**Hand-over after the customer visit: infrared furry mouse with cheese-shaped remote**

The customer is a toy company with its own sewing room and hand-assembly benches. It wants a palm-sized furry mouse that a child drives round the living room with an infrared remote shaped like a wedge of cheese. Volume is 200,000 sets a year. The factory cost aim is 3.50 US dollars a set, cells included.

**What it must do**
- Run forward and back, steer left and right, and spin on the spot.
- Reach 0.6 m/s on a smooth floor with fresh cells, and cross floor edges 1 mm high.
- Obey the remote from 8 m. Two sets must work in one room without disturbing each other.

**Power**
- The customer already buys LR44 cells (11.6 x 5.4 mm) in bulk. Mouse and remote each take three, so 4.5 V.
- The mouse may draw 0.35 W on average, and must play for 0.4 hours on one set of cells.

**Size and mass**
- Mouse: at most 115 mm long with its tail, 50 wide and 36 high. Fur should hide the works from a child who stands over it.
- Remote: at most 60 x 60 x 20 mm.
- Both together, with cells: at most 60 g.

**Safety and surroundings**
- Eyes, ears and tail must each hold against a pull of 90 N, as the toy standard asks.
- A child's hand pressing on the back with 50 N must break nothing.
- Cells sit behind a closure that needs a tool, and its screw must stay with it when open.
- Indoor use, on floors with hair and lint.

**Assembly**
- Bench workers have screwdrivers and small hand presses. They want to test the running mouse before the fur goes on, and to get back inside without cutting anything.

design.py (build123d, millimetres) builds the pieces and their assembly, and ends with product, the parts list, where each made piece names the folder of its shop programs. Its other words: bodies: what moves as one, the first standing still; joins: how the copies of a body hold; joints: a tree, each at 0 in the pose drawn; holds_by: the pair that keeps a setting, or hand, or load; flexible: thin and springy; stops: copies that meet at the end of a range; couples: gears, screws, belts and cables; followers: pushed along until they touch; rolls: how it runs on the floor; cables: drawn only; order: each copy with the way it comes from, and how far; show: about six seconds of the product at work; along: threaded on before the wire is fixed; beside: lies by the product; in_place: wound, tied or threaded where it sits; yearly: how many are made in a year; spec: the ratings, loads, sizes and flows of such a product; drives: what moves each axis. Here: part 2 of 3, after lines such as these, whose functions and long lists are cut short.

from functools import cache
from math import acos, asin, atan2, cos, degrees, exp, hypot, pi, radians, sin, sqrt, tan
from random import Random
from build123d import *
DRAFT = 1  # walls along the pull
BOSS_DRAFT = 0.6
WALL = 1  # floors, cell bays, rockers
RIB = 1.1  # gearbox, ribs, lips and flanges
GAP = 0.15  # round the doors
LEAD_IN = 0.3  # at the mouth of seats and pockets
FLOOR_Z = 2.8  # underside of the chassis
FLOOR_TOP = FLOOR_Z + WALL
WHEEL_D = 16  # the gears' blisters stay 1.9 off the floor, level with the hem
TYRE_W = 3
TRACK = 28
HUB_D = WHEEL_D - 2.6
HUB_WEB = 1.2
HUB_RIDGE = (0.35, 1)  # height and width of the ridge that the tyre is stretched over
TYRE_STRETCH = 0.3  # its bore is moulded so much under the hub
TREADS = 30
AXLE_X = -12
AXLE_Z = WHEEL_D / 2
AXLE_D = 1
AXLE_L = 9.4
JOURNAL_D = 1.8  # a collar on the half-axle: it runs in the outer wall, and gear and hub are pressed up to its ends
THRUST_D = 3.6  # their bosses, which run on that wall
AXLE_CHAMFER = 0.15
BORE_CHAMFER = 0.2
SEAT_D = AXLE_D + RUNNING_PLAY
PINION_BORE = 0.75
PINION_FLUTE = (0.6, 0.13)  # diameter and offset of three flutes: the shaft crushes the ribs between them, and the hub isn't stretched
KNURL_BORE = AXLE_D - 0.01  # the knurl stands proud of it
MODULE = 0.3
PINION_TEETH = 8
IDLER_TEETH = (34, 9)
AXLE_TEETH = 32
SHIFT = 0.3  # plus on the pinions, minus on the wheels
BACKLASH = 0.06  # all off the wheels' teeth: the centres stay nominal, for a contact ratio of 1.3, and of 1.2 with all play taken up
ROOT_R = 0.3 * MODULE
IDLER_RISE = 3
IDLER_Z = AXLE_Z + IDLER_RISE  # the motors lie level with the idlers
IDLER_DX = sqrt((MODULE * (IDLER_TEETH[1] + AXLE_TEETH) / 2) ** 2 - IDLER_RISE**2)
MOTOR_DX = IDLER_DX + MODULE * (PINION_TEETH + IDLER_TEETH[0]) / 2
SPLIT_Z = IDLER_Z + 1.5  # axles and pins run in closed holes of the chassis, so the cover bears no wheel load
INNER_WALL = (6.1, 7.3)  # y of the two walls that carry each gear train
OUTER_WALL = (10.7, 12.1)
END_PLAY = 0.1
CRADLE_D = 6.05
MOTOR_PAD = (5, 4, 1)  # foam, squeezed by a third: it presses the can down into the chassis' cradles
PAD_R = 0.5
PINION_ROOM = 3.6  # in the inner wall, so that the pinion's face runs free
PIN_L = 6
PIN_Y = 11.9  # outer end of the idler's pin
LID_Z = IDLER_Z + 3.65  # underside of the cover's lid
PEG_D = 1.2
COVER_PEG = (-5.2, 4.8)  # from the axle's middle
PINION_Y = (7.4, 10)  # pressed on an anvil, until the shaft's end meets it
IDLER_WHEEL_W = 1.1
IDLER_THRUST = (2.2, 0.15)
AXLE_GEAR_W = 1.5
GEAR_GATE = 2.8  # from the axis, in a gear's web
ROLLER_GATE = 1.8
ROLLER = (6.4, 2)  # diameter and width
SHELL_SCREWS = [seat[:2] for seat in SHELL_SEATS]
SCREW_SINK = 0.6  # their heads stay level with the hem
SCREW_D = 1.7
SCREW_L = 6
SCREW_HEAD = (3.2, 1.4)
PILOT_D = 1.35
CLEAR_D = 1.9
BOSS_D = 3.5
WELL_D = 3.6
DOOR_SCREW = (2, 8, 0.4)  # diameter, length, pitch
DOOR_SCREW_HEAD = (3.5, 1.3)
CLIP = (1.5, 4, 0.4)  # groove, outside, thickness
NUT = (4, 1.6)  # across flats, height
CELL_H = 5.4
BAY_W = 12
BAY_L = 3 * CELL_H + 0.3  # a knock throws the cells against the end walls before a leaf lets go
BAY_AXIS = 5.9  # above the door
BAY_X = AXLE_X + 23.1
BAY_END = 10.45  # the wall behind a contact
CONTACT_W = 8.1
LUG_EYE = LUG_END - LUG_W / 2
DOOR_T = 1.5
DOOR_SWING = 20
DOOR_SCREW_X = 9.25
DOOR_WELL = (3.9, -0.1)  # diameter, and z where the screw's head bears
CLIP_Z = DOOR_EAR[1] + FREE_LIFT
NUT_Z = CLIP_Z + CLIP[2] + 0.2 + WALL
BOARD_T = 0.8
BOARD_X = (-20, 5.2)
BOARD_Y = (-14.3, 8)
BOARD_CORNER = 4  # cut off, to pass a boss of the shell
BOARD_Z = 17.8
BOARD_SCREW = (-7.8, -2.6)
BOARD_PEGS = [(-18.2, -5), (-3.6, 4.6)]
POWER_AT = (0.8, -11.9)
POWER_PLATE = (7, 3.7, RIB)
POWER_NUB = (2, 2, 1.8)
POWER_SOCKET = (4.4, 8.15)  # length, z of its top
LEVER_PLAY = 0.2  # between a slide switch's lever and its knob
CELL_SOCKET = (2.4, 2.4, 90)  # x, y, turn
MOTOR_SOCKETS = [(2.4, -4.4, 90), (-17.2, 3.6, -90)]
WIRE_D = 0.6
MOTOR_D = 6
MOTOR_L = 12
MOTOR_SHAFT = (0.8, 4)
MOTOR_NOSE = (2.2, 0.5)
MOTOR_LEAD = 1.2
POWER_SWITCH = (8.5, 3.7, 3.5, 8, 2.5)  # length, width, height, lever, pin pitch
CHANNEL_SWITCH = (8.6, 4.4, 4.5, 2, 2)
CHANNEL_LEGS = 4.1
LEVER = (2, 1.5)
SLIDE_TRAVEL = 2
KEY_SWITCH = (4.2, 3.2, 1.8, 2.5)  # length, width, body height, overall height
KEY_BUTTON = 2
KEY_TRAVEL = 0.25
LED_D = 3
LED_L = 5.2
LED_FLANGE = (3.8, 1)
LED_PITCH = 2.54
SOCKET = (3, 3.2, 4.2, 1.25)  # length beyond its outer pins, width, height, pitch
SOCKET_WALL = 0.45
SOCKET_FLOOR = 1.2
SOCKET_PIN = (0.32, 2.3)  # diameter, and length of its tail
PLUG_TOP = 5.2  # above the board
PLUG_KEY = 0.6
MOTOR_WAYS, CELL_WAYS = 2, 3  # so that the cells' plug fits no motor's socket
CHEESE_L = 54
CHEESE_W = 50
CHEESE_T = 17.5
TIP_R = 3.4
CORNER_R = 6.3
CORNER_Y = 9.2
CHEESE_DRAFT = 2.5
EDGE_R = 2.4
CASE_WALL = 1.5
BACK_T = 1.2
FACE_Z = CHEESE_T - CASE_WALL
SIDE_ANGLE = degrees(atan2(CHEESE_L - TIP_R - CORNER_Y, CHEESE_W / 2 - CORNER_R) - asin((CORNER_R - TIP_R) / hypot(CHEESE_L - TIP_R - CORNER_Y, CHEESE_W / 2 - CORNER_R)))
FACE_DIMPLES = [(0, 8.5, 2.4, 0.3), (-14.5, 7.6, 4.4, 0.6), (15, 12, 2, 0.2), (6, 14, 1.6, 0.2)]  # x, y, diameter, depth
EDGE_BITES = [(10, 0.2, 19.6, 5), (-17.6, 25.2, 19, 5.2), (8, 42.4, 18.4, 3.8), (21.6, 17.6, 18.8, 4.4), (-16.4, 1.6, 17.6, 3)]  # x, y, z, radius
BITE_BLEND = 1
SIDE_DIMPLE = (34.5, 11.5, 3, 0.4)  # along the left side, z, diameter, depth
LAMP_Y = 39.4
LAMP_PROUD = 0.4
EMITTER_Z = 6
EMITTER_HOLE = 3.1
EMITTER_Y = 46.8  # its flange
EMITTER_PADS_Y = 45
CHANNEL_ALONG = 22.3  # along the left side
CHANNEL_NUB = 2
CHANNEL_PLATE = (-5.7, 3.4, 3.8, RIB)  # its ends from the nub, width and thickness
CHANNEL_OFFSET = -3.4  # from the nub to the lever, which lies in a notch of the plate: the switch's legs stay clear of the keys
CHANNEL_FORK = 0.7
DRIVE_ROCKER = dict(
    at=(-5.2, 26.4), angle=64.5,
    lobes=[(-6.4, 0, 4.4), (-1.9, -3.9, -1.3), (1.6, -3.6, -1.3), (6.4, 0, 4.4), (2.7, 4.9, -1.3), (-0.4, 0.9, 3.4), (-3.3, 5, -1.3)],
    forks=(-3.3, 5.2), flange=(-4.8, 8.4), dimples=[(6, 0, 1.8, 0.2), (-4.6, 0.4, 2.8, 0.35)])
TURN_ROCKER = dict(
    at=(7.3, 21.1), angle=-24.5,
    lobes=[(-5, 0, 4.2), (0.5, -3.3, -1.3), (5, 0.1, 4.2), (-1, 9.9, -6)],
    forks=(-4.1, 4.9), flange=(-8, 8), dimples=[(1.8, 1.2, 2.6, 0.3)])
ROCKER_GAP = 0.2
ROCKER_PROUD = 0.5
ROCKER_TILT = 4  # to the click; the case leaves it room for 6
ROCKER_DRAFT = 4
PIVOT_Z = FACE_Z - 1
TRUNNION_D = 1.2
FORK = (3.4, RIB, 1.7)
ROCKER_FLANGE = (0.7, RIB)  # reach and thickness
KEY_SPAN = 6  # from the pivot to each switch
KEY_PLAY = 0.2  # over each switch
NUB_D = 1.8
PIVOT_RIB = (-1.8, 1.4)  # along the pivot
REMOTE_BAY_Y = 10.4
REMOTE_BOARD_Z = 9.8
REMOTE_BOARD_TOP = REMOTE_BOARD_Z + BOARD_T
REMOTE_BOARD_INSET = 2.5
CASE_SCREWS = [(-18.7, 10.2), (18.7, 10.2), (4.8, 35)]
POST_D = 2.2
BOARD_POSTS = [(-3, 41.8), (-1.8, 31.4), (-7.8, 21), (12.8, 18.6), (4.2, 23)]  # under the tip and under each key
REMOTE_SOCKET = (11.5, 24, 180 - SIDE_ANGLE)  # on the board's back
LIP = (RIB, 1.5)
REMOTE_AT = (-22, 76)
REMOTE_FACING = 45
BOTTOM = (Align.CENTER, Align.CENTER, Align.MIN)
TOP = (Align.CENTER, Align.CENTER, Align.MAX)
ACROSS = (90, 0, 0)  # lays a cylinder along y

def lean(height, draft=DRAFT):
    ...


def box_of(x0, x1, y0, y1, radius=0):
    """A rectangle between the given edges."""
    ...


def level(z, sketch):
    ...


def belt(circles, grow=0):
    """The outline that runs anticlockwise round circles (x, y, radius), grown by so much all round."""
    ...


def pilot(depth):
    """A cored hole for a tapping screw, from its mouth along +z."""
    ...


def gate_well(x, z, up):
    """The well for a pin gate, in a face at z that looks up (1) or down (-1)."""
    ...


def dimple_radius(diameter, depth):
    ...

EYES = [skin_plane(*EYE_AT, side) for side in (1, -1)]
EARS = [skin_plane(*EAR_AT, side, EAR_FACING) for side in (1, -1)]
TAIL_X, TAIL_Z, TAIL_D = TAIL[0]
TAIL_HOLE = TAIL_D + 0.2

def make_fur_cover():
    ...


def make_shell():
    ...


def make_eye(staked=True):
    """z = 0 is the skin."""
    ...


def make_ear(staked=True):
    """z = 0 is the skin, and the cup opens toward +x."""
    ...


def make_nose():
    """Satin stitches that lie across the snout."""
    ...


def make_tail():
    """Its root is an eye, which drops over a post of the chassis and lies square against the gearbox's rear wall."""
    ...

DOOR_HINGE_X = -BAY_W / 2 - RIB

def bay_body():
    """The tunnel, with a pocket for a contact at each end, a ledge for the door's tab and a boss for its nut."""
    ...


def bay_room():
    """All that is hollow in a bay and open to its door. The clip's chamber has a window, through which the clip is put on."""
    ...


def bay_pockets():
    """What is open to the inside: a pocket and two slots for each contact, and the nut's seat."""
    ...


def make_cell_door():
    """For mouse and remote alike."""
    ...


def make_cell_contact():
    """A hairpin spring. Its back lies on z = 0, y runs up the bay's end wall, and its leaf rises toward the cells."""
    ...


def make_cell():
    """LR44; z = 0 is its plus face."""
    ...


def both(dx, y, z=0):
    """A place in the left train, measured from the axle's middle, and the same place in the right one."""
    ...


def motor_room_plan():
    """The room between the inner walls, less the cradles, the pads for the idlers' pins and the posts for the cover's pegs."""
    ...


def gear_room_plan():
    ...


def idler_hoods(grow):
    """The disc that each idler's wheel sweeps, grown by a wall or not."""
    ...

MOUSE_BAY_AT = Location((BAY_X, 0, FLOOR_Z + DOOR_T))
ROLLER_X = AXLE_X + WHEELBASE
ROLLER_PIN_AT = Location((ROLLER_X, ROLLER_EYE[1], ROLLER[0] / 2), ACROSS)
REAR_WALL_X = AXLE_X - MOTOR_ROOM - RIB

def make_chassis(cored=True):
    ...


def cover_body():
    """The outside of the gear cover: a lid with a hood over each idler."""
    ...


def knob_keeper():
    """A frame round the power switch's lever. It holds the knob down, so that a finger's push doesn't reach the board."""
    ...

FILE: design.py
@cache
def make_gear_cover():
    with BuildPart() as cover:
        add(cover_body())
        for plan in (motor_room_plan(), gear_room_plan()):
            extrude(level(LID_Z, plan), SPLIT_Z - LID_Z, taper=-BOSS_DRAFT, mode=Mode.SUBTRACT)
        add(idler_hoods(0), mode=Mode.SUBTRACT)
        with Locations(*both(MOTOR_DX, 0, IDLER_Z)):  # the cradles' upper halves only catch a can in a knock
            Cylinder(CRADLE_D / 2 + END_PLAY, 2 * INNER_WALL[0], rotation=ACROSS, mode=Mode.SUBTRACT)
        with Locations(*both(MOTOR_DX, sum(INNER_WALL) / 2, IDLER_Z)):
            Cylinder(PINION_ROOM / 2, 2 * WALL, rotation=ACROSS, mode=Mode.SUBTRACT)
        add(knob_keeper())
        with Locations(*both(*COVER_PEG, SPLIT_Z)):
            Cylinder(PEG_D / 2, 2, align=TOP)
        chamfer(cover.edges().filter_by(GeomType.CIRCLE).filter_by_position(Axis.Z, SPLIT_Z - 2.01, SPLIT_Z - 1.99), LEAD_IN)
        # a tongue shuts the tail's slot, and keeps the tail down
        extrude(level(SPLIT_Z, box_of(REAR_WALL_X, REAR_WALL_X + RIB, -TAIL_D / 2, TAIL_D / 2)), TAIL_Z + TAIL_HOLE / 2 - SPLIT_Z, taper=BOSS_DRAFT)
        # boss and posts for the board
        with Locations((*BOARD_SCREW, BOARD_Z)):
            Cylinder(BOSS_D / 2, BOARD_Z - SPLIT_Z, align=TOP)
            Cylinder(PILOT_D / 2, SCREW_L, align=TOP, mode=Mode.SUBTRACT)
        with Locations(*[(x, y, BOARD_Z) for x, y in BOARD_PEGS]):
            Cylinder(1.1, BOARD_Z - LID_Z - WALL, align=TOP)
            Cylinder(PEG_D / 2, BOARD_T + 0.5, align=BOTTOM)
        chamfer(cover.edges().group_by(Axis.Z)[-1], LEAD_IN)
        with Locations((AXLE_X, 0, LID_Z)):
            Cylinder(CLEAR_D / 2, WALL, align=BOTTOM, mode=Mode.SUBTRACT)
    return cover.part


@cache
def gear_outline(teeth, shift):
    """Involute teeth of 20 degrees, one of them on +x."""
    pitch, pressure = MODULE * teeth / 2, radians(20)
    base, root, tip = pitch * cos(pressure), pitch - MODULE * (1.25 - shift), pitch + MODULE * (1 + shift)
    thick = MODULE * (pi / 2 + 2 * shift * tan(pressure)) - (BACKLASH if shift < 0 else 0)

    def at(r, way, k):
        roll = acos(min(base / r, 1))
        a = 2 * pi * k / teeth + way * (thick / (2 * pitch) + tan(pressure) - pressure - tan(roll) + roll)
        return r * cos(a), r * sin(a)

    start = max(base, root)
    with BuildSketch() as outline:
        with BuildLine():
            for k in range(teeth):
                for way in (-1, 1):
                    ThreePointArc(at(start, way, k), at((start + tip) / 2, way, k), at(tip, way, k))
                    if root < base:
                        Line(at(root, way, k), at(base, way, k))
                RadiusArc(at(tip, -1, k), at(tip, 1, k), -tip)
                RadiusArc(at(root, 1, k), at(root, -1, k + 1), -root)
        make_face()
        fillet(outline.vertices().filter_by(lambda v: hypot(v.X, v.Y) < root + 0.01), ROOT_R)
    return outline.sketch


def make_pinion():
    with BuildPart() as pinion:
        extrude(gear_outline(PINION_TEETH, SHIFT), PINION_Y[1] - PINION_Y[0], dir=(0, 0, 1))
        Hole(PINION_BORE / 2)
        with PolarLocations(PINION_FLUTE[1], 3):
            Hole(PINION_FLUTE[0] / 2)
        with Locations(Plane.YX):
            CounterSinkHole(PINION_BORE / 2, PINION_BORE / 2 + BORE_CHAMFER, WALL, 60)
    return pinion.part


IDLER_L = OUTER_WALL[0] - INNER_WALL[1] - 2 * END_PLAY


def make_idler():
    with BuildPart() as idler:
        Cylinder(IDLER_THRUST[0] / 2, IDLER_THRUST[1], align=BOTTOM)
        extrude(level(IDLER_THRUST[1], gear_outline(IDLER_TEETH[0], -SHIFT)), IDLER_WHEEL_W, dir=(0, 0, 1))
        extrude(level(IDLER_THRUST[1], gear_outline(IDLER_TEETH[1], SHIFT)), IDLER_L - IDLER_THRUST[1], dir=(0, 0, 1))
        with Locations((0, 0, IDLER_L)):  # the pin comes from this end
            CounterSinkHole(SEAT_D / 2, SEAT_D / 2 + BORE_CHAMFER, counter_sink_angle=60)
        add(gate_well(GEAR_GATE, IDLER_THRUST[1], -1), mode=Mode.SUBTRACT)
    return idler.part


def make_axle_gear():
    with BuildPart() as gear:
        extrude(gear_outline(AXLE_TEETH, -SHIFT), AXLE_GEAR_W - IDLER_THRUST[1], dir=(0, 0, 1))
        Cylinder(THRUST_D / 2, AXLE_GEAR_W, align=BOTTOM)
        with Locations((0, 0, AXLE_GEAR_W)):
            CounterSinkHole(KNURL_BORE / 2, KNURL_BORE / 2 + BORE_CHAMFER, counter_sink_angle=90)
        add(gate_well(GEAR_GATE, AXLE_GEAR_W - IDLER_THRUST[1], 1), mode=Mode.SUBTRACT)
    return gear.part


AXLE_Y = (TRACK + TYRE_W) / 2 - AXLE_L  # inner end of a half-axle
AXLE_GEAR_Y = OUTER_WALL[0] - END_PLAY - AXLE_GEAR_W
HUB_Y = OUTER_WALL[1] + END_PLAY
JOURNAL = (AXLE_GEAR_Y + AXLE_GEAR_W - AXLE_Y, HUB_Y - AXLE_Y)  # from that end
KNURLS = [(JOURNAL[0] - AXLE_GEAR_W + 0.1, JOURNAL[0] - 0.2), (JOURNAL[1] + 0.3, AXLE_L - 0.3)]


def make_half_axle():
    """Knurled under the gear and under the hub."""
    with BuildPart() as axle:
        Cylinder(AXLE_D / 2, AXLE_L, align=BOTTOM)
        chamfer(axle.edges().filter_by(GeomType.CIRCLE), AXLE_CHAMFER)
        with Locations((0, 0, JOURNAL[0])):
            Cylinder(JOURNAL_D / 2, JOURNAL[1] - JOURNAL[0], align=BOTTOM)
    return axle.part


def make_pin():
    """For idlers and roller; knurled at the end z = 0."""
    with BuildPart() as pin:
        Cylinder(AXLE_D / 2, PIN_L, align=BOTTOM)
        chamfer(pin.edges().filter_by(GeomType.CIRCLE), AXLE_CHAMFER)
    return pin.part


def make_motor_pad():
    with BuildPart() as pad:
        with BuildSketch():
            RectangleRounded(*MOTOR_PAD[:2], PAD_R)
        extrude(amount=MOTOR_PAD[2])
    return pad.part


def hub_rim(diameter=HUB_D):
    """Half section of the seat that hub and tyre share, from the inner face outward."""
    r, (high, wide) = diameter / 2, HUB_RIDGE
    return [(r, -TYRE_W / 2), (r, -wide / 2 - 0.2), (r + high, -wide / 2 + 0.2), (r + high, wide / 2 - 0.2), (r, wide / 2 + 0.2), (r, TYRE_W / 2)]


def make_hub():
    """z = 0 is the wheel's middle plane, +z its outer side."""
    bore, boss, rim, inner = KNURL_BORE / 2, THRUST_D / 2, HUB_D / 2 - RIB, HUB_Y - TRACK / 2
    with BuildPart() as hub:
        with BuildSketch(Plane.XZ) as section:
            Polygon((bore + BORE_CHAMFER, inner), (boss, inner), (boss + 0.05, -HUB_WEB / 2), (rim - 0.05, -HUB_WEB / 2), (rim, -TYRE_W / 2), *hub_rim(),
                    (rim, TYRE_W / 2), (rim - 0.05, HUB_WEB / 2), (boss + 0.05, HUB_WEB / 2), (boss, TYRE_W / 2), (bore, TYRE_W / 2), (bore, inner + BORE_CHAMFER), align=None)
            fillet(section.vertices().filter_by(lambda v: abs(abs(v.Y) - HUB_WEB / 2) < 1e-6), 0.4)
        revolve(axis=Axis.Z)
    return hub.part


def make_tyre():
    r = WHEEL_D / 2
    with BuildPart() as tyre:
        with BuildSketch(Plane.XZ):
            Polygon(*reversed(hub_rim(HUB_D - TYRE_STRETCH)), (r - 0.25, -TYRE_W / 2), (r, -TYRE_W / 2 + 0.25), (r, TYRE_W / 2 - 0.25), (r - 0.25, TYRE_W / 2), align=None)
        revolve(axis=Axis.Z)
        with PolarLocations(r + 0.05, TREADS, 180 / TREADS):
            Cylinder(0.22, TYRE_W, mode=Mode.SUBTRACT)
    return tyre.part


def make_roller():
    r, half, bore, mouth = ROLLER[0] / 2, ROLLER[1] / 2, SEAT_D / 2, SEAT_D / 2 + BORE_CHAMFER
    with BuildPart() as roller:
        with BuildSketch(Plane.XZ):
            with BuildLine():
                Polyline((r - 0.3, half), (mouth, half), (bore, half - BORE_CHAMFER), (bore, BORE_CHAMFER - half), (mouth, -half), (r - 0.3, -half))
                ThreePointArc((r - 0.3, -half), (r, 0), (r - 0.3, half))
            make_face()
        revolve(axis=Axis.Z)
        add(gate_well(ROLLER_GATE, half, 1), mode=Mode.SUBTRACT)
    return roller.part


LEVER_TIP_Z = BOARD_Z - POWER_SWITCH[2] - POWER_SWITCH[3]


def make_power_knob():
    """z = 0 slides on the chassis' floor; its socket takes the switch's lever."""
    with BuildPart() as knob:
        Box(*POWER_PLATE, align=BOTTOM)
        Box(*POWER_NUB, align=TOP)
        chamfer(knob.edges().group_by(Axis.Z)[0], 0.3)
        with BuildSketch():
            Rectangle(POWER_SOCKET[0], POWER_PLATE[1])
        extrude(amount=POWER_SOCKET[1] - FLOOR_TOP, taper=BOSS_DRAFT)
        with Locations((0, 0, LEVER_TIP_Z - FLOOR_TOP - 0.5)):
            Box(LEVER[0] + LEVER_PLAY, LEVER[1] + LEVER_PLAY, 3, align=BOTTOM, mode=Mode.SUBTRACT)
        chamfer(knob.faces().sort_by(Axis.Z)[-1].inner_wires()[0].edges(), 0.25)
    return knob.part


def mouse_board_outline():
    (x0, x1), (y0, y1) = BOARD_X, BOARD_Y
    with BuildSketch() as outline:
        Polygon((x0, y0 + BOARD_CORNER), (x0 + BOARD_CORNER, y0), (x1, y0), (x1, y1), (x0, y1), align=None)
        fillet(outline.vertices(), 1.5)
    return outline.sketch


BOARD_HOLE = 2
PEG_HOLE = 1.3
SOCKET_HOLE = 0.5
SWITCH_HOLE = 0.9
POWER_PINS = [(POWER_AT[0] + k * POWER_SWITCH[4], POWER_AT[1]) for k in (-1, 0, 1)]


def pin_row(ways):
    return [((k - (ways - 1) / 2) * SOCKET[3], 0) for k in range(ways)]


def socket_place(socket, z=0):
    return Location((*socket[:2], z), (0, 0, socket[2]))


def socket_pins(socket, ways):
    return [tuple((socket_place(socket) * Pos(pin)).position)[:2] for pin in pin_row(ways)]


CELL_PINS = socket_pins(CELL_SOCKET, CELL_WAYS)
LEFT_PINS, RIGHT_PINS = (socket_pins(socket, MOTOR_WAYS) for socket in MOTOR_SOCKETS)


def bare_board(outline, holes):
    with BuildPart() as board:
        extrude(outline, BOARD_T, dir=(0, 0, 1))
        for d, places in holes:
            with Locations(*places):
                Hole(d / 2)
    return board.part


def make_mouse_board():
    return bare_board(mouse_board_outline(), [(BOARD_HOLE, [BOARD_SCREW]), (PEG_HOLE, BOARD_PEGS), (SWITCH_HOLE, POWER_PINS), (SOCKET_HOLE, CELL_PINS + LEFT_PINS + RIGHT_PINS)])


# ---------------------------------------------------------------- remote

def cheese_outline(grow=0):
    x = CHEESE_W / 2 - CORNER_R
    bow = (x * x + CORNER_Y**2 - CORNER_R**2) / (2 * (CORNER_Y - CORNER_R))
    return belt([(0, bow, bow), (x, CORNER_Y, CORNER_R), (0, CHEESE_L - TIP_R, TIP_R), (-x, CORNER_Y, CORNER_R)], grow)


LEFT_SIDE = Rot(0, 0, SIDE_ANGLE)  # x along the remote's left side toward the tip, y out through it
LEFT_WALL = (CHEESE_L - TIP_R) * cos(radians(SIDE_ANGLE)) + TIP_R
CHANNEL_Z = REMOTE_BOARD_Z - CHANNEL_SWITCH[1] / 2
REMOTE_BAY_AT = Location((0, REMOTE_BAY_Y, DOOR_T), (0, 0, 90))


def left_wall(z):
    return LEFT_WALL - lean(z - BACK_T, CHEESE_DRAFT)


KNOB_Y = left_wall(CHANNEL_Z + CHANNEL_PLATE[2] / 2) - CASE_WALL - 0.05  # outer face of the channel knob's plate
CHANNEL_X = CHANNEL_ALONG + CHANNEL_OFFSET  # middle of its switch
CHANNEL_Y = KNOB_Y - 0.1 - CHANNEL_SWITCH[3] - CHANNEL_SWITCH[2] / 2


def rocker_place(rocker):
    return Location((*rocker["at"], PIVOT_Z), (0, 0, rocker["angle"]))


KEYS = [Location((*rocker["at"], REMOTE_BOARD_TOP), (0, 0, rocker["angle"])) * Pos(side * KEY_SPAN, 0, 0) for rocker in (DRIVE_ROCKER, TURN_ROCKER) for side in (1, -1)]


def cheese_body(grow, top, edge_r):
    with BuildPart() as body:
        extrude(level(BACK_T, cheese_outline(grow)), top - BACK_T, taper=CHEESE_DRAFT)
        fillet(body.faces().sort_by(Axis.Z)[-1].edges(), edge_r)
    return body.part


def top_case_room():
    """The hollow of the top case: it keeps a wall behind each bite, and leaves bosses and forks standing."""
    with BuildPart() as room:
        add(cheese_body(-CASE_WALL, FACE_Z, EDGE_R - CASE_WALL))
        for x, y, z, r in EDGE_BITES:
            with Locations((x, y, z)):
                Sphere(r + 1.4, mode=Mode.SUBTRACT)
        with BuildSketch(Plane.XY.offset(REMOTE_BOARD_TOP)):
            with Locations(*CASE_SCREWS):
                Circle(BOSS_D / 2)
        extrude(amount=FACE_Z - REMOTE_BOARD_TOP, taper=-BOSS_DRAFT, mode=Mode.SUBTRACT)
        with Locations(*[(x, y, REMOTE_BOARD_TOP) for x, y in CASE_SCREWS]):
            add(pilot(SCREW_L - WALL))
        for rocker in (DRIVE_ROCKER, TURN_ROCKER):
            with Locations(*[rocker_place(rocker) * Pos(0, y, 0) for y in rocker["forks"]]):
                with Locations((0, 0, FACE_Z - PIVOT_Z)):
                    Box(*FORK, align=TOP, mode=Mode.SUBTRACT)
                Cylinder(TRUNNION_D / 2 + 0.08, FORK[1], rotation=ACROSS)
                Box(TRUNNION_D + 0.16, FORK[1], FORK[2], align=TOP)
    return room.part


def channel_slot():
    with BuildPart() as slot:
        with BuildSketch(Plane(LEFT_SIDE * Location((CHANNEL_ALONG, LEFT_WALL, CHANNEL_Z), ACROSS))):
            SlotCenterToCenter(SLIDE_TRAVEL - 0.1, CHANNEL_NUB + 0.2)
        extrude(amount=1.5 * CASE_WALL, both=True)
    return slot.part


@cache
def make_top_case(drilled=True):
    with BuildPart() as case:
        add(cheese_body(0, CHEESE_T, EDGE_R))
        for x, y, z, r in EDGE_BITES:
            with Locations((x, y, z)):
                Sphere(r, rotation=(0, 0, degrees(atan2(y - CHEESE_L / 2, x))), mode=Mode.SUBTRACT)
            fillet(case.edges(Select.NEW), BITE_BLEND)
        for x, y, d, depth in FACE_DIMPLES:
            with Locations((x, y, CHEESE_T - depth + dimple_radius(d, depth))):
                Sphere(dimple_radius(d, depth), rotation=ACROSS, mode=Mode.SUBTRACT)
        add(top_case_room(), mode=Mode.SUBTRACT)
        for rocker in (DRIVE_ROCKER, TURN_ROCKER):
            extrude(Pos(0, 0, FACE_Z - PIVOT_Z) * rocker_place(rocker) * belt(rocker["lobes"], ROCKER_GAP), CASE_WALL, dir=(0, 0, 1), mode=Mode.SUBTRACT)
        with Locations((0, LAMP_Y, FACE_Z)):
            Cylinder(LED_D / 2 + 0.05, CASE_WALL, align=BOTTOM, mode=Mode.SUBTRACT)
        add(channel_slot(), mode=Mode.SUBTRACT)
        along, z, d, depth = SIDE_DIMPLE
        with Locations(LEFT_SIDE * Pos(along, left_wall(z) - depth + dimple_radius(d, depth), z)):
            Sphere(dimple_radius(d, depth), mode=Mode.SUBTRACT)
        if drilled:
            with Locations((0, CHEESE_L - 1.2, EMITTER_Z)):
                Cylinder(EMITTER_HOLE / 2, 4, rotation=ACROSS, mode=Mode.SUBTRACT)
    return case.part


def screw_wells():
    with BuildPart() as wells:
        with BuildSketch(Plane.XY.offset(REMOTE_BOARD_Z - WALL)):
            with Locations(*CASE_SCREWS):
                Circle(WELL_D / 2)
        extrude(amount=-REMOTE_BOARD_Z, taper=-BOSS_DRAFT)
        with Locations(*[(x, y, REMOTE_BOARD_Z) for x, y in CASE_SCREWS]):
            Cylinder(CLEAR_D / 2, WALL, align=TOP)
    return wells.part


@cache
def make_bottom_case():
    with BuildPart() as case:
        extrude(cheese_outline(), BACK_T, dir=(0, 0, 1))
        fillet(case.faces().sort_by(Axis.Z)[0].edges(), 0.8)
        with BuildSketch(Plane.XY.offset(BACK_T)):  # lip that centres the top case
            add(cheese_outline(-CASE_WALL - 0.15))
            add(cheese_outline(-CASE_WALL - 0.15 - LIP[0]), mode=Mode.SUBTRACT)
            Rectangle(2 * BAY_END + 8, 2 * REMOTE_BAY_Y, mode=Mode.SUBTRACT)
        extrude(amount=LIP[1])
        with BuildSketch(Plane.XY.offset(REMOTE_BOARD_Z)):
            with Locations(*CASE_SCREWS):
                Circle(WELL_D / 2 + RIB)
            with Locations(*BOARD_POSTS):
                Circle(POST_D / 2)
        extrude(amount=BACK_T - REMOTE_BOARD_Z, taper=-BOSS_DRAFT)
        add(screw_wells(), mode=Mode.SUBTRACT)
        add(REMOTE_BAY_AT * bay_body())
        add([REMOTE_BAY_AT * bay_room(), REMOTE_BAY_AT * bay_pockets()], mode=Mode.SUBTRACT)
    return case.part

def rocker_key(rocker):
    """The origin is on the pivot, which runs along y."""
    top, (reach, thick) = CHEESE_T + ROCKER_PROUD - PIVOT_Z, ROCKER_FLANGE
    foot = PIVOT_Z - REMOTE_BOARD_TOP - 0.05
    nub = PIVOT_Z - REMOTE_BOARD_TOP - KEY_SWITCH[3] - KEY_PLAY
    with BuildPart() as key:
        extrude(level(-thick, belt(rocker["lobes"])), thick + FACE_Z - PIVOT_Z, dir=(0, 0, 1))
        extrude(key.faces().sort_by(Axis.Z)[-1], CASE_WALL + ROCKER_PROUD, taper=ROCKER_DRAFT)
        fillet(key.faces().sort_by(Axis.Z)[-1].edges(), 0.4)
        with BuildSketch():  # flange, clear of the forks
            add(belt(rocker["lobes"], reach))
            Rectangle(FORK[0] + 2, 20, mode=Mode.SUBTRACT)
            add(box_of(*rocker["flange"], -10, 10), mode=Mode.INTERSECT)
        extrude(amount=-thick)
        near, far = rocker["forks"]
        with Locations((0, (near + far) / 2, 0)):
            Cylinder(TRUNNION_D / 2, far - near + FORK[1], rotation=ACROSS)
        extrude(level(-thick, belt(rocker["lobes"], -WALL)), top + thick - 1.2, dir=(0, 0, 1), mode=Mode.SUBTRACT)
        with BuildSketch(Plane.XY.offset(-foot)):  # rib that stands on the board
            add(box_of(-RIB / 2, RIB / 2, *PIVOT_RIB))
        extrude(amount=foot + top - 1.1, taper=-BOSS_DRAFT)
        fillet(key.edges().group_by(Axis.Z)[0].filter_by(Axis.Y), 0.5)
        with BuildSketch(Plane.XY.offset(-nub)):  # a nub over each switch
            with GridLocations(2 * KEY_SPAN, 0, 2, 1):
                Circle(NUB_D / 2)
        extrude(amount=nub + top - 1.1, taper=-DRAFT)
        fillet(key.edges().filter_by(GeomType.CIRCLE).filter_by_position(Axis.Z, -nub - 0.01, -nub + 0.01), 0.5)
        for x, y, d, depth in rocker["dimples"]:
            with Locations((x, y, top - depth + dimple_radius(d, depth))):
                Sphere(dimple_radius(d, depth), rotation=ACROSS, mode=Mode.SUBTRACT)
    return key.part


def make_drive_rocker():
    return rocker_key(DRIVE_ROCKER)


def make_turn_rocker():
    return rocker_key(TURN_ROCKER)


CHANNEL_REACH = left_wall(CHANNEL_Z) + 0.5 - KNOB_Y


def make_channel_knob():
    """z = 0 slides on the inside of the case; its nub stands out, and its fork straddles the switch's lever, which enters from +y."""
    rear, front, wide, thick = CHANNEL_PLATE
    with BuildPart() as knob:
        extrude(box_of(rear, front, -wide / 2, wide / 2), -thick)
        Cylinder(CHANNEL_NUB / 2, CHANNEL_REACH, align=BOTTOM)
        fillet(knob.edges().group_by(Axis.Z)[-1], 0.4)
        extrude(level(-thick, box_of(rear, 2 * CHANNEL_OFFSET - rear, -wide / 2, wide / 2)), -CHANNEL_FORK)
        with Locations((CHANNEL_OFFSET, -(LEVER[1] + LEVER_PLAY) / 2, 0)):
            Box(LEVER[0] + LEVER_PLAY, wide, 2 * wide, align=(Align.CENTER, Align.MIN, Align.CENTER), mode=Mode.SUBTRACT)
        chamfer(knob.edges().filter_by(Axis.Z).group_by(Axis.Y)[-1].filter_by(lambda edge: abs(edge.center().X - CHANNEL_OFFSET) < LEVER[0]), LEAD_IN)
    return knob.part


def on_left_side(along, out):
    return tuple((LEFT_SIDE * Pos(along, out)).position)[:2]


LEAD_GAP_X = BAY_END + RIB + WIRE_D  # where the cells' leads pass the board


def remote_board_outline():
    with BuildSketch() as outline:
        add(cheese_outline(-REMOTE_BOARD_INSET))
        add(box_of(-BAY_L / 2 - RIB - 0.5, BAY_L / 2 + RIB + 0.5, -5, REMOTE_BAY_Y + BAY_W / 2 + WALL, 1), mode=Mode.SUBTRACT)
        add(box_of(-LEAD_GAP_X - WIRE_D, LEAD_GAP_X + WIRE_D, -5, REMOTE_BAY_Y + CONTACT_W / 2 + RIB + 0.5, 0.8), mode=Mode.SUBTRACT)
        add(LEFT_SIDE * box_of(CHANNEL_ALONG + CHANNEL_PLATE[0] - 1.4, CHANNEL_ALONG + CHANNEL_PLATE[1] + 1.4, CHANNEL_Y + CHANNEL_SWITCH[2] / 2, 40, 0.6), mode=Mode.SUBTRACT)
        add(box_of(-10, 10, EMITTER_Y, CHEESE_L), mode=Mode.SUBTRACT)
    return outline.sketch


CHANNEL_PINS = [on_left_side(CHANNEL_X + k * CHANNEL_SWITCH[4], CHANNEL_Y) for k in (-1, 0, 1)]
CHANNEL_LEG_HOLES = [on_left_side(CHANNEL_X + k * CHANNEL_LEGS, CHANNEL_Y) for k in (-1, 1)]
LEG_HOLE = 1.3
REMOTE_CELL_PINS = socket_pins(REMOTE_SOCKET, CELL_WAYS)
LAMP_PINS = [(side * LED_PITCH / 2, LAMP_Y) for side in (-1, 1)]
EMITTER_PINS = [(side * LED_PITCH / 2, EMITTER_PADS_Y) for side in (-1, 1)]


def make_remote_board():
    return bare_board(remote_board_outline(), [(BOARD_HOLE, CASE_SCREWS), (SWITCH_HOLE, CHANNEL_PINS + LAMP_PINS + EMITTER_PINS), (LEG_HOLE, CHANNEL_LEG_HOLES), (SOCKET_HOLE, REMOTE_CELL_PINS)])


# ---------------------------------------------------------------- bought parts

def make_screw():
    with BuildPart() as screw:
        Cylinder(SCREW_HEAD[0] / 2, SCREW_HEAD[1], align=BOTTOM)
        fillet(screw.edges().group_by(Axis.Z)[-1], 0.6)
        with Locations((0, 0, SCREW_HEAD[1])):
            Box(1.8, 0.4, 0.8, align=TOP, mode=Mode.SUBTRACT)
            Box(0.4, 1.8, 0.8, align=TOP, mode=Mode.SUBTRACT)
        Cylinder(SCREW_D / 2, SCREW_L - 0.8 * SCREW_D, align=TOP)
        with Locations((0, 0, -SCREW_L)):
            Cone(0.15, SCREW_D / 2, 0.8 * SCREW_D, align=BOTTOM)
    return screw.part


GROOVE_Z = DOOR_WELL[1] - CLIP_Z  # on a door's screw, from under its head
GROOVE_W = CLIP[2] + 0.05


def make_door_screw():
    """Plain from the head to the clip's groove, and threaded beyond."""
    (d, length, _), (head, high) = DOOR_SCREW, DOOR_SCREW_HEAD
    with BuildPart() as screw:
        Cylinder(head / 2, high, align=BOTTOM)
        fillet(screw.edges().group_by(Axis.Z)[-1], 0.6)
        with Locations((0, 0, high)):
            Box(2.1, 0.45, 0.9, align=TOP, mode=Mode.SUBTRACT)
            Box(0.45, 2.1, 0.9, align=TOP, mode=Mode.SUBTRACT)
        Cylinder(d / 2, length, align=TOP)
        chamfer(screw.edges().group_by(Axis.Z)[0], LEAD_IN)
        with Locations((0, 0, GROOVE_Z)):
            Cylinder(d, GROOVE_W, align=TOP, mode=Mode.SUBTRACT)
            Cylinder(CLIP[0] / 2, GROOVE_W, align=TOP)
    return screw.part


def make_door_clip():
    """Open toward -x."""
    groove, outside, thick = CLIP
    with BuildPart() as clip:
        with BuildSketch():
            Circle(outside / 2)
            Circle(groove / 2, mode=Mode.SUBTRACT)
            Polygon((0, -0.64), (0, 0.64), (-0.5, 0.64), (-outside / 2, 0.95), (-outside / 2, -0.95), (-0.5, -0.64), align=None, mode=Mode.SUBTRACT)
        extrude(amount=thick)
    return clip.part


def make_door_nut():
    with BuildPart() as nut:
        with BuildSketch():
            RegularPolygon(NUT[0] / 2, 6, major_radius=False)
        extrude(amount=NUT[1])
        with BuildSketch(Plane.XZ):
            Polygon((DOOR_SCREW[0] / 2, 0), (NUT[0] / 2, 0), (NUT[0] / 2 + 0.35, 0.25), (NUT[0] / 2 + 0.35, NUT[1] - 0.25), (NUT[0] / 2, NUT[1]), (DOOR_SCREW[0] / 2, NUT[1]), align=None)
        revolve(axis=Axis.Z, mode=Mode.INTERSECT)
    return nut.part


def plug_outline(ways, grow):
    """A plug's nose, with the two keys that let it in one way round."""
    length = (ways - 1) * SOCKET[3] + SOCKET[0] - 2 * SOCKET_WALL
    with BuildSketch() as outline:
        Rectangle(length + 2 * grow, SOCKET[1] - 2 * SOCKET_WALL + 2 * grow)
        with Locations((0, SOCKET[1] / 2 - SOCKET_WALL)), GridLocations(length - 2 * PLUG_KEY, 0, 2, 1):
            Rectangle(PLUG_KEY + 2 * grow, 2 * SOCKET_WALL)
    return outline.sketch


def socket(ways):
    """An upright socket on a board at z = 0."""
    beyond, wide, high, pitch = SOCKET
    with BuildPart() as body:
        Box((ways - 1) * pitch + beyond, wide, high, align=BOTTOM)
        extrude(level(SOCKET_FLOOR, plug_outline(ways, 0)), high, mode=Mode.SUBTRACT)
        with Locations(*[(x, y, -SOCKET_PIN[1]) for x, y in pin_row(ways)]):
            Cylinder(SOCKET_PIN[0] / 2, SOCKET_PIN[1] + high - WALL, align=BOTTOM)
    return body.part


def plug(ways):
    """As it sits in its socket, which it grips by friction."""
    beyond, wide, high, pitch = SOCKET
    with BuildPart() as body:
        extrude(level(SOCKET_FLOOR, plug_outline(ways, 0.01)), high - SOCKET_FLOOR)
        chamfer(body.edges().group_by(Axis.Z)[0], 0.15)
        with Locations((0, 0, high)):
            Box((ways - 1) * pitch + beyond, wide, PLUG_TOP - high, align=BOTTOM)
        with Locations(*pin_row(ways)):
            Cylinder(SOCKET_PIN[0] / 2, high - WALL + 0.2, align=BOTTOM, mode=Mode.SUBTRACT)
            with Locations((0, 0, PLUG_TOP)):
                Box(0.8, 1, 0.5, align=TOP, mode=Mode.SUBTRACT)
    return body.part


def make_cell_socket():
    return socket(CELL_WAYS)


def make_cell_plug():
    return plug(CELL_WAYS)


def make_motor_socket():
    return socket(MOTOR_WAYS)


def make_motor_plug():
    return plug(MOTOR_WAYS)


def make_motor_can():
    with BuildPart() as can:
        Cylinder(MOTOR_D / 2, MOTOR_L, align=TOP)
        fillet(can.edges().group_by(Axis.Z)[-1], 0.4)
        Cylinder(MOTOR_NOSE[0] / 2, MOTOR_NOSE[1], align=BOTTOM)
        with Locations((0, 0, -MOTOR_L)):  # the plastic cap lies inside the rolled rim
            Cylinder(MOTOR_D / 2 - 0.5, 0.8, mode=Mode.SUBTRACT)
        with Locations((0, 0, MOTOR_NOSE[1])):
            Cylinder(MOTOR_SHAFT[0] / 2 + 0.03, MOTOR_L - 2.45, align=TOP, mode=Mode.SUBTRACT)
    return can.part


def make_motor_shaft():
    with BuildPart() as shaft:
        with Locations((0, 0, MOTOR_SHAFT[1])):
            Cylinder(MOTOR_SHAFT[0] / 2, MOTOR_SHAFT[1] + MOTOR_L - 3, align=TOP)
        chamfer(shaft.edges().group_by(Axis.Z)[-1], 0.1)
    return shaft.part


def slide_switch(sizes, turn, legs=()):
    """A slide switch on a board at z = 0; with turn 90 its lever lies level, toward -y."""
    length, width, height, _, pitch = sizes
    with BuildPart() as body:
        with Locations(Location((0, 0, (width if turn else height) / 2), (turn, 0, 0))):
            Box(length - 0.4, width - 0.4, height)
            with Locations((0, 0, 0.4)):
                Box(length, width, height - 0.8)  # steel frame
            with Locations((0, 0, height / 2)):
                Box(LEVER[0] + SLIDE_TRAVEL + 0.1, LEVER[1] + 0.1, 2, mode=Mode.SUBTRACT)
        with Locations(*[(k * pitch, 0, 0.8) for k in (-1, 0, 1)]):
            Box(0.6, 0.4, 2.4, align=TOP)
        for x in legs:
            with Locations((x, 0, 0.8)):
                Box(0.3, 1.1, 2.4, align=TOP)
    return body.part


def slide_lever(sizes, turn):
    """Drawn at the -x end of its travel."""
    _, width, height, reach, _ = sizes
    with BuildPart() as lever:
        with Locations(Location((-SLIDE_TRAVEL / 2, 0, (width if turn else height) / 2), (turn, 0, 0)) * Pos(0, 0, height / 2 - 0.95)):
            Box(*LEVER, reach + 0.95, align=BOTTOM)
    return lever.part


def make_power_switch():
    return slide_switch(POWER_SWITCH, 0)


def make_power_lever():
    return slide_lever(POWER_SWITCH, 0)


def make_channel_switch():
    return slide_switch(CHANNEL_SWITCH, 90, (-CHANNEL_LEGS, CHANNEL_LEGS))


def make_channel_lever():
    return slide_lever(CHANNEL_SWITCH, 90)


def make_key_switch():
    length, width, height, _ = KEY_SWITCH
    with BuildPart() as body:
        Box(length, width, height, align=BOTTOM)
        with GridLocations(length, width - 1, 2, 2):
            Box(0.4, 0.55, 0.8, align=BOTTOM)  # terminals
        with Locations((0, 0, height)):
            Cylinder(KEY_BUTTON / 2 + 0.05, 0.8 + KEY_TRAVEL, align=TOP, mode=Mode.SUBTRACT)
    return body.part


def make_key_button():
    with BuildPart() as button:
        with Locations((0, 0, KEY_SWITCH[3])):
            Cylinder(KEY_BUTTON / 2, KEY_SWITCH[3] - KEY_SWITCH[2] + 0.8, align=TOP)
        chamfer(button.edges().group_by(Axis.Z)[-1], 0.1)
    return button.part


def led(legs, bent=0):
    """A 3 mm lamp with its flange on z = 0; its legs may be bent toward -y."""
    with BuildPart() as lamp:
        Cylinder(LED_D / 2, LED_L, align=BOTTOM)
        fillet(lamp.edges().group_by(Axis.Z)[-1], LED_D / 2 - 0.1)
        Cylinder(LED_FLANGE[0] / 2, LED_FLANGE[1], align=BOTTOM)
        with GridLocations(LED_PITCH, 0, 2, 1):
            Box(0.5, 0.5, legs, align=TOP)
            if bent:
                with Locations((0, 0, 0.25 - legs)):
                    Box(0.5, bent, 0.5, align=(Align.CENTER, Align.MAX, Align.CENTER))
    return lamp.part


def make_lamp():
    return led(4)


def make_emitter():
    return led(EMITTER_Y - EMITTER_PADS_Y + 0.25, REMOTE_BOARD_TOP + 0.8 - EMITTER_Z)


# ---------------------------------------------------------------- where everything lies

REMOTE = Location((*REMOTE_AT, 0), (0, 0, REMOTE_FACING)) * Rot(90 - CHEESE_DRAFT, 0, 0) * Pos(0, 0, -BACK_T)
FLIP = Rot(180, 0, 0)
MESH = -degrees(atan2(IDLER_RISE, IDLER_DX))  # an axle gear's tooth points at its idler
CHANNEL_AT = LEFT_SIDE * Location((CHANNEL_X, CHANNEL_Y, REMOTE_BOARD_Z)) * FLIP
POWER_SWITCH_AT = Location((*POWER_AT, BOARD_Z)) * FLIP
BAYS = [MOUSE_BAY_AT, REMOTE * REMOTE_BAY_AT]
CELL_SOCKETS_AT = [socket_place(CELL_SOCKET, BOARD_Z + BOARD_T), REMOTE * socket_place(REMOTE_SOCKET, REMOTE_BOARD_Z) * FLIP]
MOTOR_SOCKETS_AT = [socket_place(place, BOARD_Z + BOARD_T) for place in MOTOR_SOCKETS]


def shafts(dx, y, z, turn=0):
    """Places for a round piece of each train, its z pointing outward."""
    return [place * Rot(-90, 0, 0) * Rot(0, 0, turn) for place in both(dx, y, z)]


def spot(place, x=0, y=0, z=0):
    return list((place * Pos(x, y, z)).position)


def way(place, x, y, z):
    return list(Vector(spot(place, x, y, z)) - place.position)


def copies(name, *numbers):
    return [f"{name}-{n}" for n in numbers or (1,)]


if __name__ == "__main__":
    eye, ear, screw, pin, cell, contact = make_eye(), make_ear(), make_screw(), make_pin(), make_cell(), make_cell_contact()
    can, shaft, pinion, idler, axle_gear = make_motor_can(), make_motor_shaft(), make_pinion(), make_idler(), make_axle_gear()
    half_axle, hub, tyre, key_switch, key_button = make_half_axle(), make_hub(), make_tyre(), make_key_switch(), make_key_button()
    motor_pad, door, door_screw, door_clip, door_nut = make_motor_pad(), make_cell_door(), make_door_screw(), make_door_clip(), make_door_nut()
    cell_socket, cell_plug, motor_socket, motor_plug = make_cell_socket(), make_cell_plug(), make_motor_socket(), make_motor_plug()
    assembly = Compound(children=[
        Location() * make_chassis(),  # Chassis-1
        Location() * make_gear_cover(),  # Gear cover-1
        Location() * make_shell(),  # Shell-1
        Location() * make_fur_cover(),  # Fur cover-1
        Location() * make_nose(),  # Nose-1
        Location() * make_tail(),  # Tail-1
        *[plane.location * eye for plane in EYES],  # Eye
        *[plane.location * ear for plane in EARS],  # Ear
        *[place * motor_pad for place in both(MOTOR_DX, 0, LID_Z - MOTOR_PAD[2])],  # Motor pad
        *[place * can for place in shafts(MOTOR_DX, MOTOR_L / 2, IDLER_Z)],  # Motor can
        *[place * shaft for place in shafts(MOTOR_DX, MOTOR_L / 2, IDLER_Z)],  # Motor shaft
        *[place * pinion for place in shafts(MOTOR_DX, PINION_Y[0], IDLER_Z, 180 / PINION_TEETH - MESH * IDLER_TEETH[0] / PINION_TEETH)],  # Pinion
        *[place * idler for place in shafts(IDLER_DX, INNER_WALL[1] + END_PLAY, IDLER_Z, MESH)],  # Idler
        *[place * FLIP * pin for place in shafts(IDLER_DX, PIN_Y, IDLER_Z)],  # Pin
        ROLLER_PIN_AT * pin,  # Pin-3
        Location((ROLLER_X, 0, ROLLER[0] / 2), ACROSS) * make_roller(),  # Roller-1
        *[place * half_axle for place in shafts(0, AXLE_Y, AXLE_Z)],  # Half axle
        *[place * axle_gear for place in shafts(0, AXLE_GEAR_Y, AXLE_Z, MESH)],  # Axle gear
        *[place * hub for place in shafts(0, TRACK / 2, AXLE_Z)],  # Hub
        *[place * tyre for place in shafts(0, TRACK / 2, AXLE_Z)],  # Tyre
        Location((0, 0, BOARD_Z)) * make_mouse_board(),  # Mouse board-1
        POWER_SWITCH_AT * make_power_switch(),  # Power switch-1
        POWER_SWITCH_AT * make_power_lever(),  # Power lever-1
        Location((POWER_AT[0] - SLIDE_TRAVEL / 2, POWER_AT[1], FLOOR_TOP)) * make_power_knob(),  # Power knob-1
        *[bay * Rot(0, 0, turn) * Location((0, BAY_END, 0), ACROSS) * contact for bay in BAYS for turn in (0, 180)],  # Cell contact
        *[bay * Location((0, (k - 1.5) * CELL_H, BAY_AXIS), (-90, 0, 0)) * cell for bay in BAYS for k in range(3)],  # Cell
        BAYS[0] * door,  # Cell door-1
        BAYS[1] * door,  # Remote door-1
        *[bay * Pos(DOOR_SCREW_X, 0, DOOR_WELL[1]) * FLIP * door_screw for bay in BAYS],  # Door screw
        *[bay * Pos(DOOR_SCREW_X, 0, CLIP_Z) * door_clip for bay in BAYS],  # Door clip
        *[bay * Pos(DOOR_SCREW_X, 0, NUT_Z) * door_nut for bay in BAYS],  # Door nut
        *[place * cell_socket for place in CELL_SOCKETS_AT],  # Cell socket
        *[place * cell_plug for place in CELL_SOCKETS_AT],  # Cell plug
        *[place * motor_socket for place in MOTOR_SOCKETS_AT],  # Motor socket
        *[place * motor_plug for place in MOTOR_SOCKETS_AT],  # Motor plug
        Location((AXLE_X, 0, LID_Z + WALL)) * screw,  # Screw-1
        Location((*BOARD_SCREW, BOARD_Z + BOARD_T)) * screw,  # Screw-2
        *[Location((x, y, FLOOR_Z + SCREW_SINK)) * FLIP * screw for x, y in SHELL_SCREWS],  # Screw
        REMOTE * make_top_case(),  # Top case-1
        REMOTE * make_bottom_case(),  # Bottom case-1
        REMOTE * rocker_place(DRIVE_ROCKER) * make_drive_rocker(),  # Drive rocker-1
        REMOTE * rocker_place(TURN_ROCKER) * make_turn_rocker(),  # Turn rocker-1
        REMOTE * Pos(0, 0, REMOTE_BOARD_Z) * make_remote_board(),  # Remote board-1
        *[REMOTE * place * key_switch for place in KEYS],  # Key switch
        *[REMOTE * place * key_button for place in KEYS],  # Key button
        REMOTE * Pos(0, LAMP_Y, CHEESE_T + LAMP_PROUD - LED_L) * make_lamp(),  # Lamp-1
        REMOTE * Location((0, EMITTER_Y, EMITTER_Z), (-90, 0, 0)) * make_emitter(),  # Emitter-1
        REMOTE * CHANNEL_AT * make_channel_switch(),  # Channel switch-1
        REMOTE * CHANNEL_AT * make_channel_lever(),  # Channel lever-1
        REMOTE * LEFT_SIDE * Location((CHANNEL_ALONG - SLIDE_TRAVEL / 2, KNOB_Y, CHANNEL_Z), (-90, 0, 0)) * make_channel_knob(),  # Channel knob-1
        *[REMOTE * Pos(x, y, REMOTE_BOARD_Z - WALL) * FLIP * screw for x, y in CASE_SCREWS],  # Screw
    ])

FUR_COLOUR, YELLOW = "#8e8aa1 fabric", "#e9cd62 plastic"
MOTOR = "coreless motor 6 x 12, shaft 0.8, 4.5 V, 30 ohm, 16000 rpm"
POWER = "SS-12D00-G8 upright slide switch, 0.5 A 50 V, pins clipped"
CHANNEL = "SK-12D07-G2 right-angle slide switch, 0.1 A 12 V, pins clipped"
KEY = "tactile switch 4.2 x 3.2 x 2.5, surface mount, 1.6 N"
SIDES = [("left", 1, 1), ("right", 2, -1)]
ROCKERS = [("drive rocker", "Drive rocker-1", DRIVE_ROCKER), ("turn rocker", "Turn rocker-1", TURN_ROCKER)]
KEY_NAMES = ["forward key", "reverse key", "right key", "left key"]
PULL, PUSH = 90, 50  # newtons: the toy standard's pull on what stands out, and a child's hand on the back
UP, DOWN = [0, 0, 1], [0, 0, -1]
FACE, BACK = way(REMOTE, 0, 0, 1), way(REMOTE, 0, 0, -1)


def moulded(folder, material, finish, **more):
    return {"folder": folder, "material": material, "finish": finish, **more}


def wire(colour, points):
    return {"d": WIRE_D, "finish": f"{colour} plastic", "through": [["chassis", list(at), list(heading)] for at, heading in points]}


def plug_end(place, ways, pin):
    return spot(place, *pin_row(ways)[pin], PLUG_TOP - 0.5), way(place, 0, 0, -1)


def front_motor_lead(colour, pin):
    """From the motor's rear cap through the notch in the gearbox, under the keeper's arm, and up round the board's front edge."""
    x, y = AXLE_X + MOTOR_DX + (2 * pin - 1) * MOTOR_LEAD, -9.2 + 0.8 * pin
    end = plug_end(MOTOR_SOCKETS_AT[0], MOTOR_WAYS, pin)
    return wire(colour, [((x, 0.4 - MOTOR_L / 2, IDLER_Z), (0, -1, 0)), ((x, y + 2.2, IDLER_Z), (0, -1, 0)), ((x + 2.2, y, IDLER_Z + 0.3 + 0.8 * pin), (1, 0, 0.2 + pin)),
                         ((4.8, y + 0.2, 15), (1, 0.1, 2)), ((6.4, y + 1, 19), (0.2, 0.3, 1)), ((6.6, end[0][1] - 0.6, 23.2), (0, 0.3, 1)), ((4.5, end[0][1], 25.4), (-1, 0, 0)), end])


def rear_motor_lead(colour, pin):
    """From the motor's rear cap through the notch in the gearbox, and up behind the board."""
    x = AXLE_X - MOTOR_DX + (1 - 2 * pin) * MOTOR_LEAD
    end = plug_end(MOTOR_SOCKETS_AT[1], MOTOR_WAYS, pin)
    return wire(colour, [((x, MOTOR_L / 2 - 0.4, IDLER_Z), (0, 1, 0)), ((x, 6.8, IDLER_Z), (0, 1, 0)), ((x, 9, IDLER_Z + 2.2), UP), ((x + 0.2, 7.4 - pin, 20), (0.1, -0.6, 1)),
                         ((-19.6, end[0][1] + 0.2, 25.6), (1, -0.2, 0)), end])


def cell_lead(colour, side, pin):
    """From a contact's lug, in a bow over the bay."""
    end = plug_end(CELL_SOCKETS_AT[0], CELL_WAYS, pin)
    return wire(colour, [((BAY_X, side * (BAY_END + WIRE_D / 2), FLOOR_Z + DOOR_T + LUG_EYE), (-1, 0, 1)), ((8.6, side * 9, 20.4), (-0.2, -side, 1)),
                         ((7.6, end[0][1] + side * 1.6, 24), (-0.6, -side, 0.7)), ((4.6, end[0][1], 25.7), (-1, 0, 0)), end])


def remote_lead(colour, side, pin, loop):
    """From a contact's lug down past the board, and in a loop behind it. It is 55 long, so that it is plugged in while the two cases lie side by side."""
    lug = (side * (BAY_END + WIRE_D / 2), REMOTE_BAY_Y, DOOR_T + LUG_EYE)
    run = [(lug, (side * 0.7, 1, 0)), ((side * LEAD_GAP_X, REMOTE_BAY_Y + 2.8, REMOTE_BOARD_TOP), DOWN), *loop]
    return wire(colour, [*[(spot(REMOTE, *at), way(REMOTE, *heading)) for at, heading in run], plug_end(CELL_SOCKETS_AT[1], CELL_WAYS, pin)])


def door_steps(n, name, cells):
    """The door's tab goes in first, and it swings shut. The clip goes on its screw from the inside, through the window in the boss."""
    bay = BAYS[n - 1]
    return [*[{"put": [f"Cell-{k}"], "from": way(bay, 0, 0, -1), "travel": 18} for k in cells],
            {"put": [name], "turn": {"at": spot(bay, DOOR_HINGE_X - GAP, 0, 0), "axis": way(bay, 0, 1, 0), "angle": DOOR_SWING},
             "path": [way(bay * Rot(0, DOOR_SWING, 0), 2, 0, 0), way(bay, 0, 0, -12)]},
            {"put": [f"Door screw-{n}"], "from": way(bay, 0, 0, -1), "travel": 12},
            {"put": [f"Door clip-{n}"], "path": [way(bay, 6, 0, 0), way(bay, 0, 0, 12)]}]


product = {
    "name": "Infrared plush mouse with cheese remote",
    "yearly": 200000,
    "pieces": {
        "Chassis": moulded("chassis", "ABS", "black plastic"),
        "Gear cover": moulded("gear_cover", "ABS", "black plastic"),
        "Shell": moulded("shell", "ABS", "#efece4 plastic"),  # unpigmented, so that infrared passes
        "Fur cover": {"folder": "fur_cover", "material": "fabric", "finish": FUR_COLOUR},
        "Nose": {"bought": "polyester embroidery thread 120D/2, satin stitch", "material": "fabric", "finish": "#ee9fbb plastic", "grams": 0.02},
        "Tail": moulded("tail", "TPU", "#d6d4d8 plastic"),  # Shore 55 D, 50 MPa
        "Eye": moulded("eye", "ABS", "#08080a plastic", set=True),
        "Ear": moulded("ear", "ABS", "#dca7bd plastic", set=True),  # rigid, so that its staked head can't fold through the hole
        "Motor pad": {"folder": "motor_pad", "material": "foam", "finish": "black rubber"},
        "Motor can": {"bought": MOTOR, "material": "steel, nickel plated", "finish": "nickel", "grams": 1.33},
        "Motor shaft": {"bought": MOTOR, "material": "stainless steel", "finish": "steel", "grams": 0.07},
        "Pinion": moulded("pinion", "PA6", "#e8e0c8 plastic"),  # nylon fills the thin hubs under the small gears, and bears the press; greased
        "Idler": moulded("idler", "PA6", "#e8e0c8 plastic"),
        "Axle gear": moulded("axle_gear", "acetal (POM)", "white plastic"),
        "Pin": {"folder": "pin", "material": "steel C45", "finish": "nickel"},
        "Roller": moulded("roller", "acetal (POM)", "white plastic"),
        "Half axle": {"folder": "half_axle", "material": "steel C45", "finish": "nickel"},  # hardened and tempered to a yield point of at least 1200 MPa, as the wheel overhangs its seat; baked after plating
        "Hub": moulded("hub", "ABS", "#d8d8d8 plastic"),
        "Tyre": moulded("tyre", "TPE", "black rubber"),
        "Mouse board": {"folder": "mouse_board", "material": "FR4", "finish": "green"},
        "Power switch": {"bought": POWER, "material": "zinc steel", "finish": "zinc steel", "grams": 0.24},
        "Power lever": {"bought": POWER, "material": "pom", "finish": "black plastic", "grams": 0.04},
        "Power knob": moulded("power_knob", "ABS", "black plastic"),
        "Cell contact": {"folder": "cell_contact", "material": "stainless spring steel 301", "finish": "nickel", "flexible": True},
        "Cell": {"bought": "alkaline button cell LR44 (AG13), 1.5 V, 0.12 Ah", "material": "steel, nickel plated", "finish": "nickel", "grams": 1.95},
        "Cell door": moulded("cell_door", "ABS", "black plastic"),
        "Screw": {"bought": f"TAPPING {SCREW_D}x{SCREW_L}"},
        "Door screw": {"bought": "captive pan-head screw M2 x 8, grooved for a clip", "material": "zinc steel", "finish": "zinc steel", "grams": 0.26,
                       "threads": [{"male": True, "d": DOOR_SCREW[0], "pitch": DOOR_SCREW[2], "from": [0, 0, GROOVE_Z - GROOVE_W], "to": [0, 0, -DOOR_SCREW[1]]}]},
        "Door clip": {"bought": f"DIN6799 {CLIP[0]}"},
        "Door nut": {"bought": f"ISO4032 M{DOOR_SCREW[0]}"},
        **{f"{name} {part}": {"bought": f"PicoBlade {number}-0{ways} {kind}, {ways}-way, pitch 1.25, 1 A", "material": "pa6", "finish": "white plastic", "grams": 0.02 * ways}
           for name, ways in (("Cell", CELL_WAYS), ("Motor", MOTOR_WAYS)) for part, number, kind in (("socket", 53047, "upright socket"), ("plug", 51021, "keyed plug with crimp contacts"))},
        "Top case": moulded("top_case", "ABS", YELLOW),
        "Bottom case": moulded("bottom_case", "ABS", YELLOW),
        "Drive rocker": moulded("drive_rocker", "ABS", YELLOW),
        "Turn rocker": moulded("turn_rocker", "ABS", YELLOW),
        "Remote door": moulded("cell_door", "ABS", YELLOW),
        "Remote board": {"folder": "remote_board", "material": "FR4", "finish": "green"},
        "Key switch": {"bought": KEY, "material": "pa6", "finish": "black plastic", "grams": 0.05},
        "Key button": {"bought": KEY, "material": "pom", "finish": "grey plastic", "grams": 0.01},
        "Lamp": {"bought": "red LED 3 mm, 2 V 20 mA", "material": "epoxy", "finish": "#d5101c plastic", "grams": 0.12},
        "Emitter": {"bought": "infrared LED 3 mm, 940 nm, 1.4 V 100 mA, 65 mW/sr", "material": "epoxy", "finish": "clear", "grams": 0.12},
        "Channel switch": {"bought": CHANNEL, "material": "zinc steel", "finish": "zinc steel", "grams": 0.35},
        "Channel lever": {"bought": CHANNEL, "material": "pom", "finish": "black plastic", "grams": 0.03},
        "Channel knob": moulded("channel_knob", "ABS", "black plastic"),
    },
    "bodies": {
        "chassis": ["Chassis-1"],
        **{f"{side} wheel": [f"{name}-{n}" for name in ("Half axle", "Axle gear", "Hub", "Tyre")] for side, n, _ in SIDES},
        **{f"{side} idler": [f"Idler-{n}"] for side, n, _ in SIDES},
        **{f"{side} rotor": [f"Motor shaft-{n}", f"Pinion-{n}"] for side, n, _ in SIDES},
        "roller": ["Roller-1"],
        # Each knob pushes its lever through a little play; they move as one
        "power slide": ["Power lever-1", "Power knob-1"],
        "channel slide": ["Channel lever-1", "Channel knob-1"],
        **{name: [copy] for name, copy, _ in ROCKERS},
        **{name: [f"Key button-{n}"] for n, name in enumerate(KEY_NAMES, 1)},
    },
    "joins": [
        *[[f"{a}-{n}", f"{b}-{n}", "press"] for n in (1, 2) for a, b in (("Pinion", "Motor shaft"), ("Axle gear", "Half axle"), ("Hub", "Half axle"))],
        *[[f"Tyre-{n}", f"Hub-{n}", "snap"] for n in (1, 2)],  # stretched over the ridge
        *[[copy, "Chassis-1", "press"] for copy in [*copies("Pin", 1, 2, 3), *copies("Cell contact", 1, 2), "Door nut-1"]],
        *[[copy, "Bottom case-1", "press"] for copy in [*copies("Cell contact", 3, 4), "Door nut-2"]],
        *[[f"Motor pad-{n}", "Gear cover-1", "glue"] for n in (1, 2)],  # self-adhesive
        *[[copy, "Mouse board-1", "solder"] for copy in ["Power switch-1", "Cell socket-1", *copies("Motor socket", 1, 2)]],
        *[[f"{name} plug-{n}", f"{name} socket-{n}", "press"] for name in ("Cell", "Motor") for n in (1, 2)],
        ["Fur cover-1", "Shell-1", "glue"],
        ["Nose-1", "Fur cover-1", "sew"],
        *[[f"{name}-{n}", "Shell-1", "stake"] for name in ("Eye", "Ear") for n in (1, 2)],
        *[[copy, "Remote board-1", "solder"] for copy in [*copies("Key switch", 1, 2, 3, 4), "Lamp-1", "Emitter-1", "Channel switch-1", "Cell socket-2"]],
    ],

    "joints": [
        *[{"name": f"{side} {name}", "type": "hinge", "on": "chassis", "moves": f"{side} {name}", "at": [AXLE_X + s * dx, s * y, z], "axis": [0, 1, 0]}
          for side, _, s in SIDES for name, dx, y, z in (("wheel", 0, TRACK / 2, AXLE_Z), ("idler", IDLER_DX, PIN_Y - PIN_L / 2, IDLER_Z), ("rotor", MOTOR_DX, MOTOR_L / 2, IDLER_Z))],
        {"name": "roller", "type": "hinge", "on": "chassis", "moves": "roller", "at": [ROLLER_X, 0, ROLLER[0] / 2], "axis": [0, 1, 0]},
        {"name": "power slide", "type": "slide", "on": "chassis", "moves": "power slide", "at": [*POWER_AT, LEVER_TIP_Z], "axis": [1, 0, 0], "range": [0, SLIDE_TRAVEL],
         "holds_by": ["Power lever-1", "Power switch-1"]},
        {"name": "channel slide", "type": "slide", "on": "chassis", "moves": "channel slide", "at": spot(REMOTE * LEFT_SIDE, CHANNEL_ALONG, KNOB_Y, CHANNEL_Z),
         "axis": way(REMOTE * LEFT_SIDE, 1, 0, 0), "range": [0, SLIDE_TRAVEL], "holds_by": ["Channel lever-1", "Channel switch-1"]},
        # A rocker stands on its rib, and its trunnions only guide it; it turns about them
        *[{"name": name, "type": "hinge", "on": "chassis", "moves": name, "at": spot(REMOTE * rocker_place(rocker)), "axis": way(REMOTE * rocker_place(rocker), 0, 1, 0),
           "range": [-ROCKER_TILT, ROCKER_TILT]} for name, _, rocker in ROCKERS],
        *[{"name": name, "type": "slide", "on": "chassis", "moves": name, "at": spot(REMOTE * place, 0, 0, KEY_SWITCH[3]), "axis": BACK, "range": [0, KEY_TRAVEL]} for name, place in zip(KEY_NAMES, KEYS)],
    ],
    "couples": [
        *[{"follows": f"{side} idler", "drive": f"{side} wheel", "ratio": -AXLE_TEETH / IDLER_TEETH[1], "between": [f"Idler-{n}", f"Axle gear-{n}"]} for side, n, _ in SIDES],
        *[{"follows": f"{side} rotor", "drive": f"{side} idler", "ratio": -IDLER_TEETH[0] / PINION_TEETH, "between": [f"Pinion-{n}", f"Idler-{n}"]} for side, n, _ in SIDES],
    ],
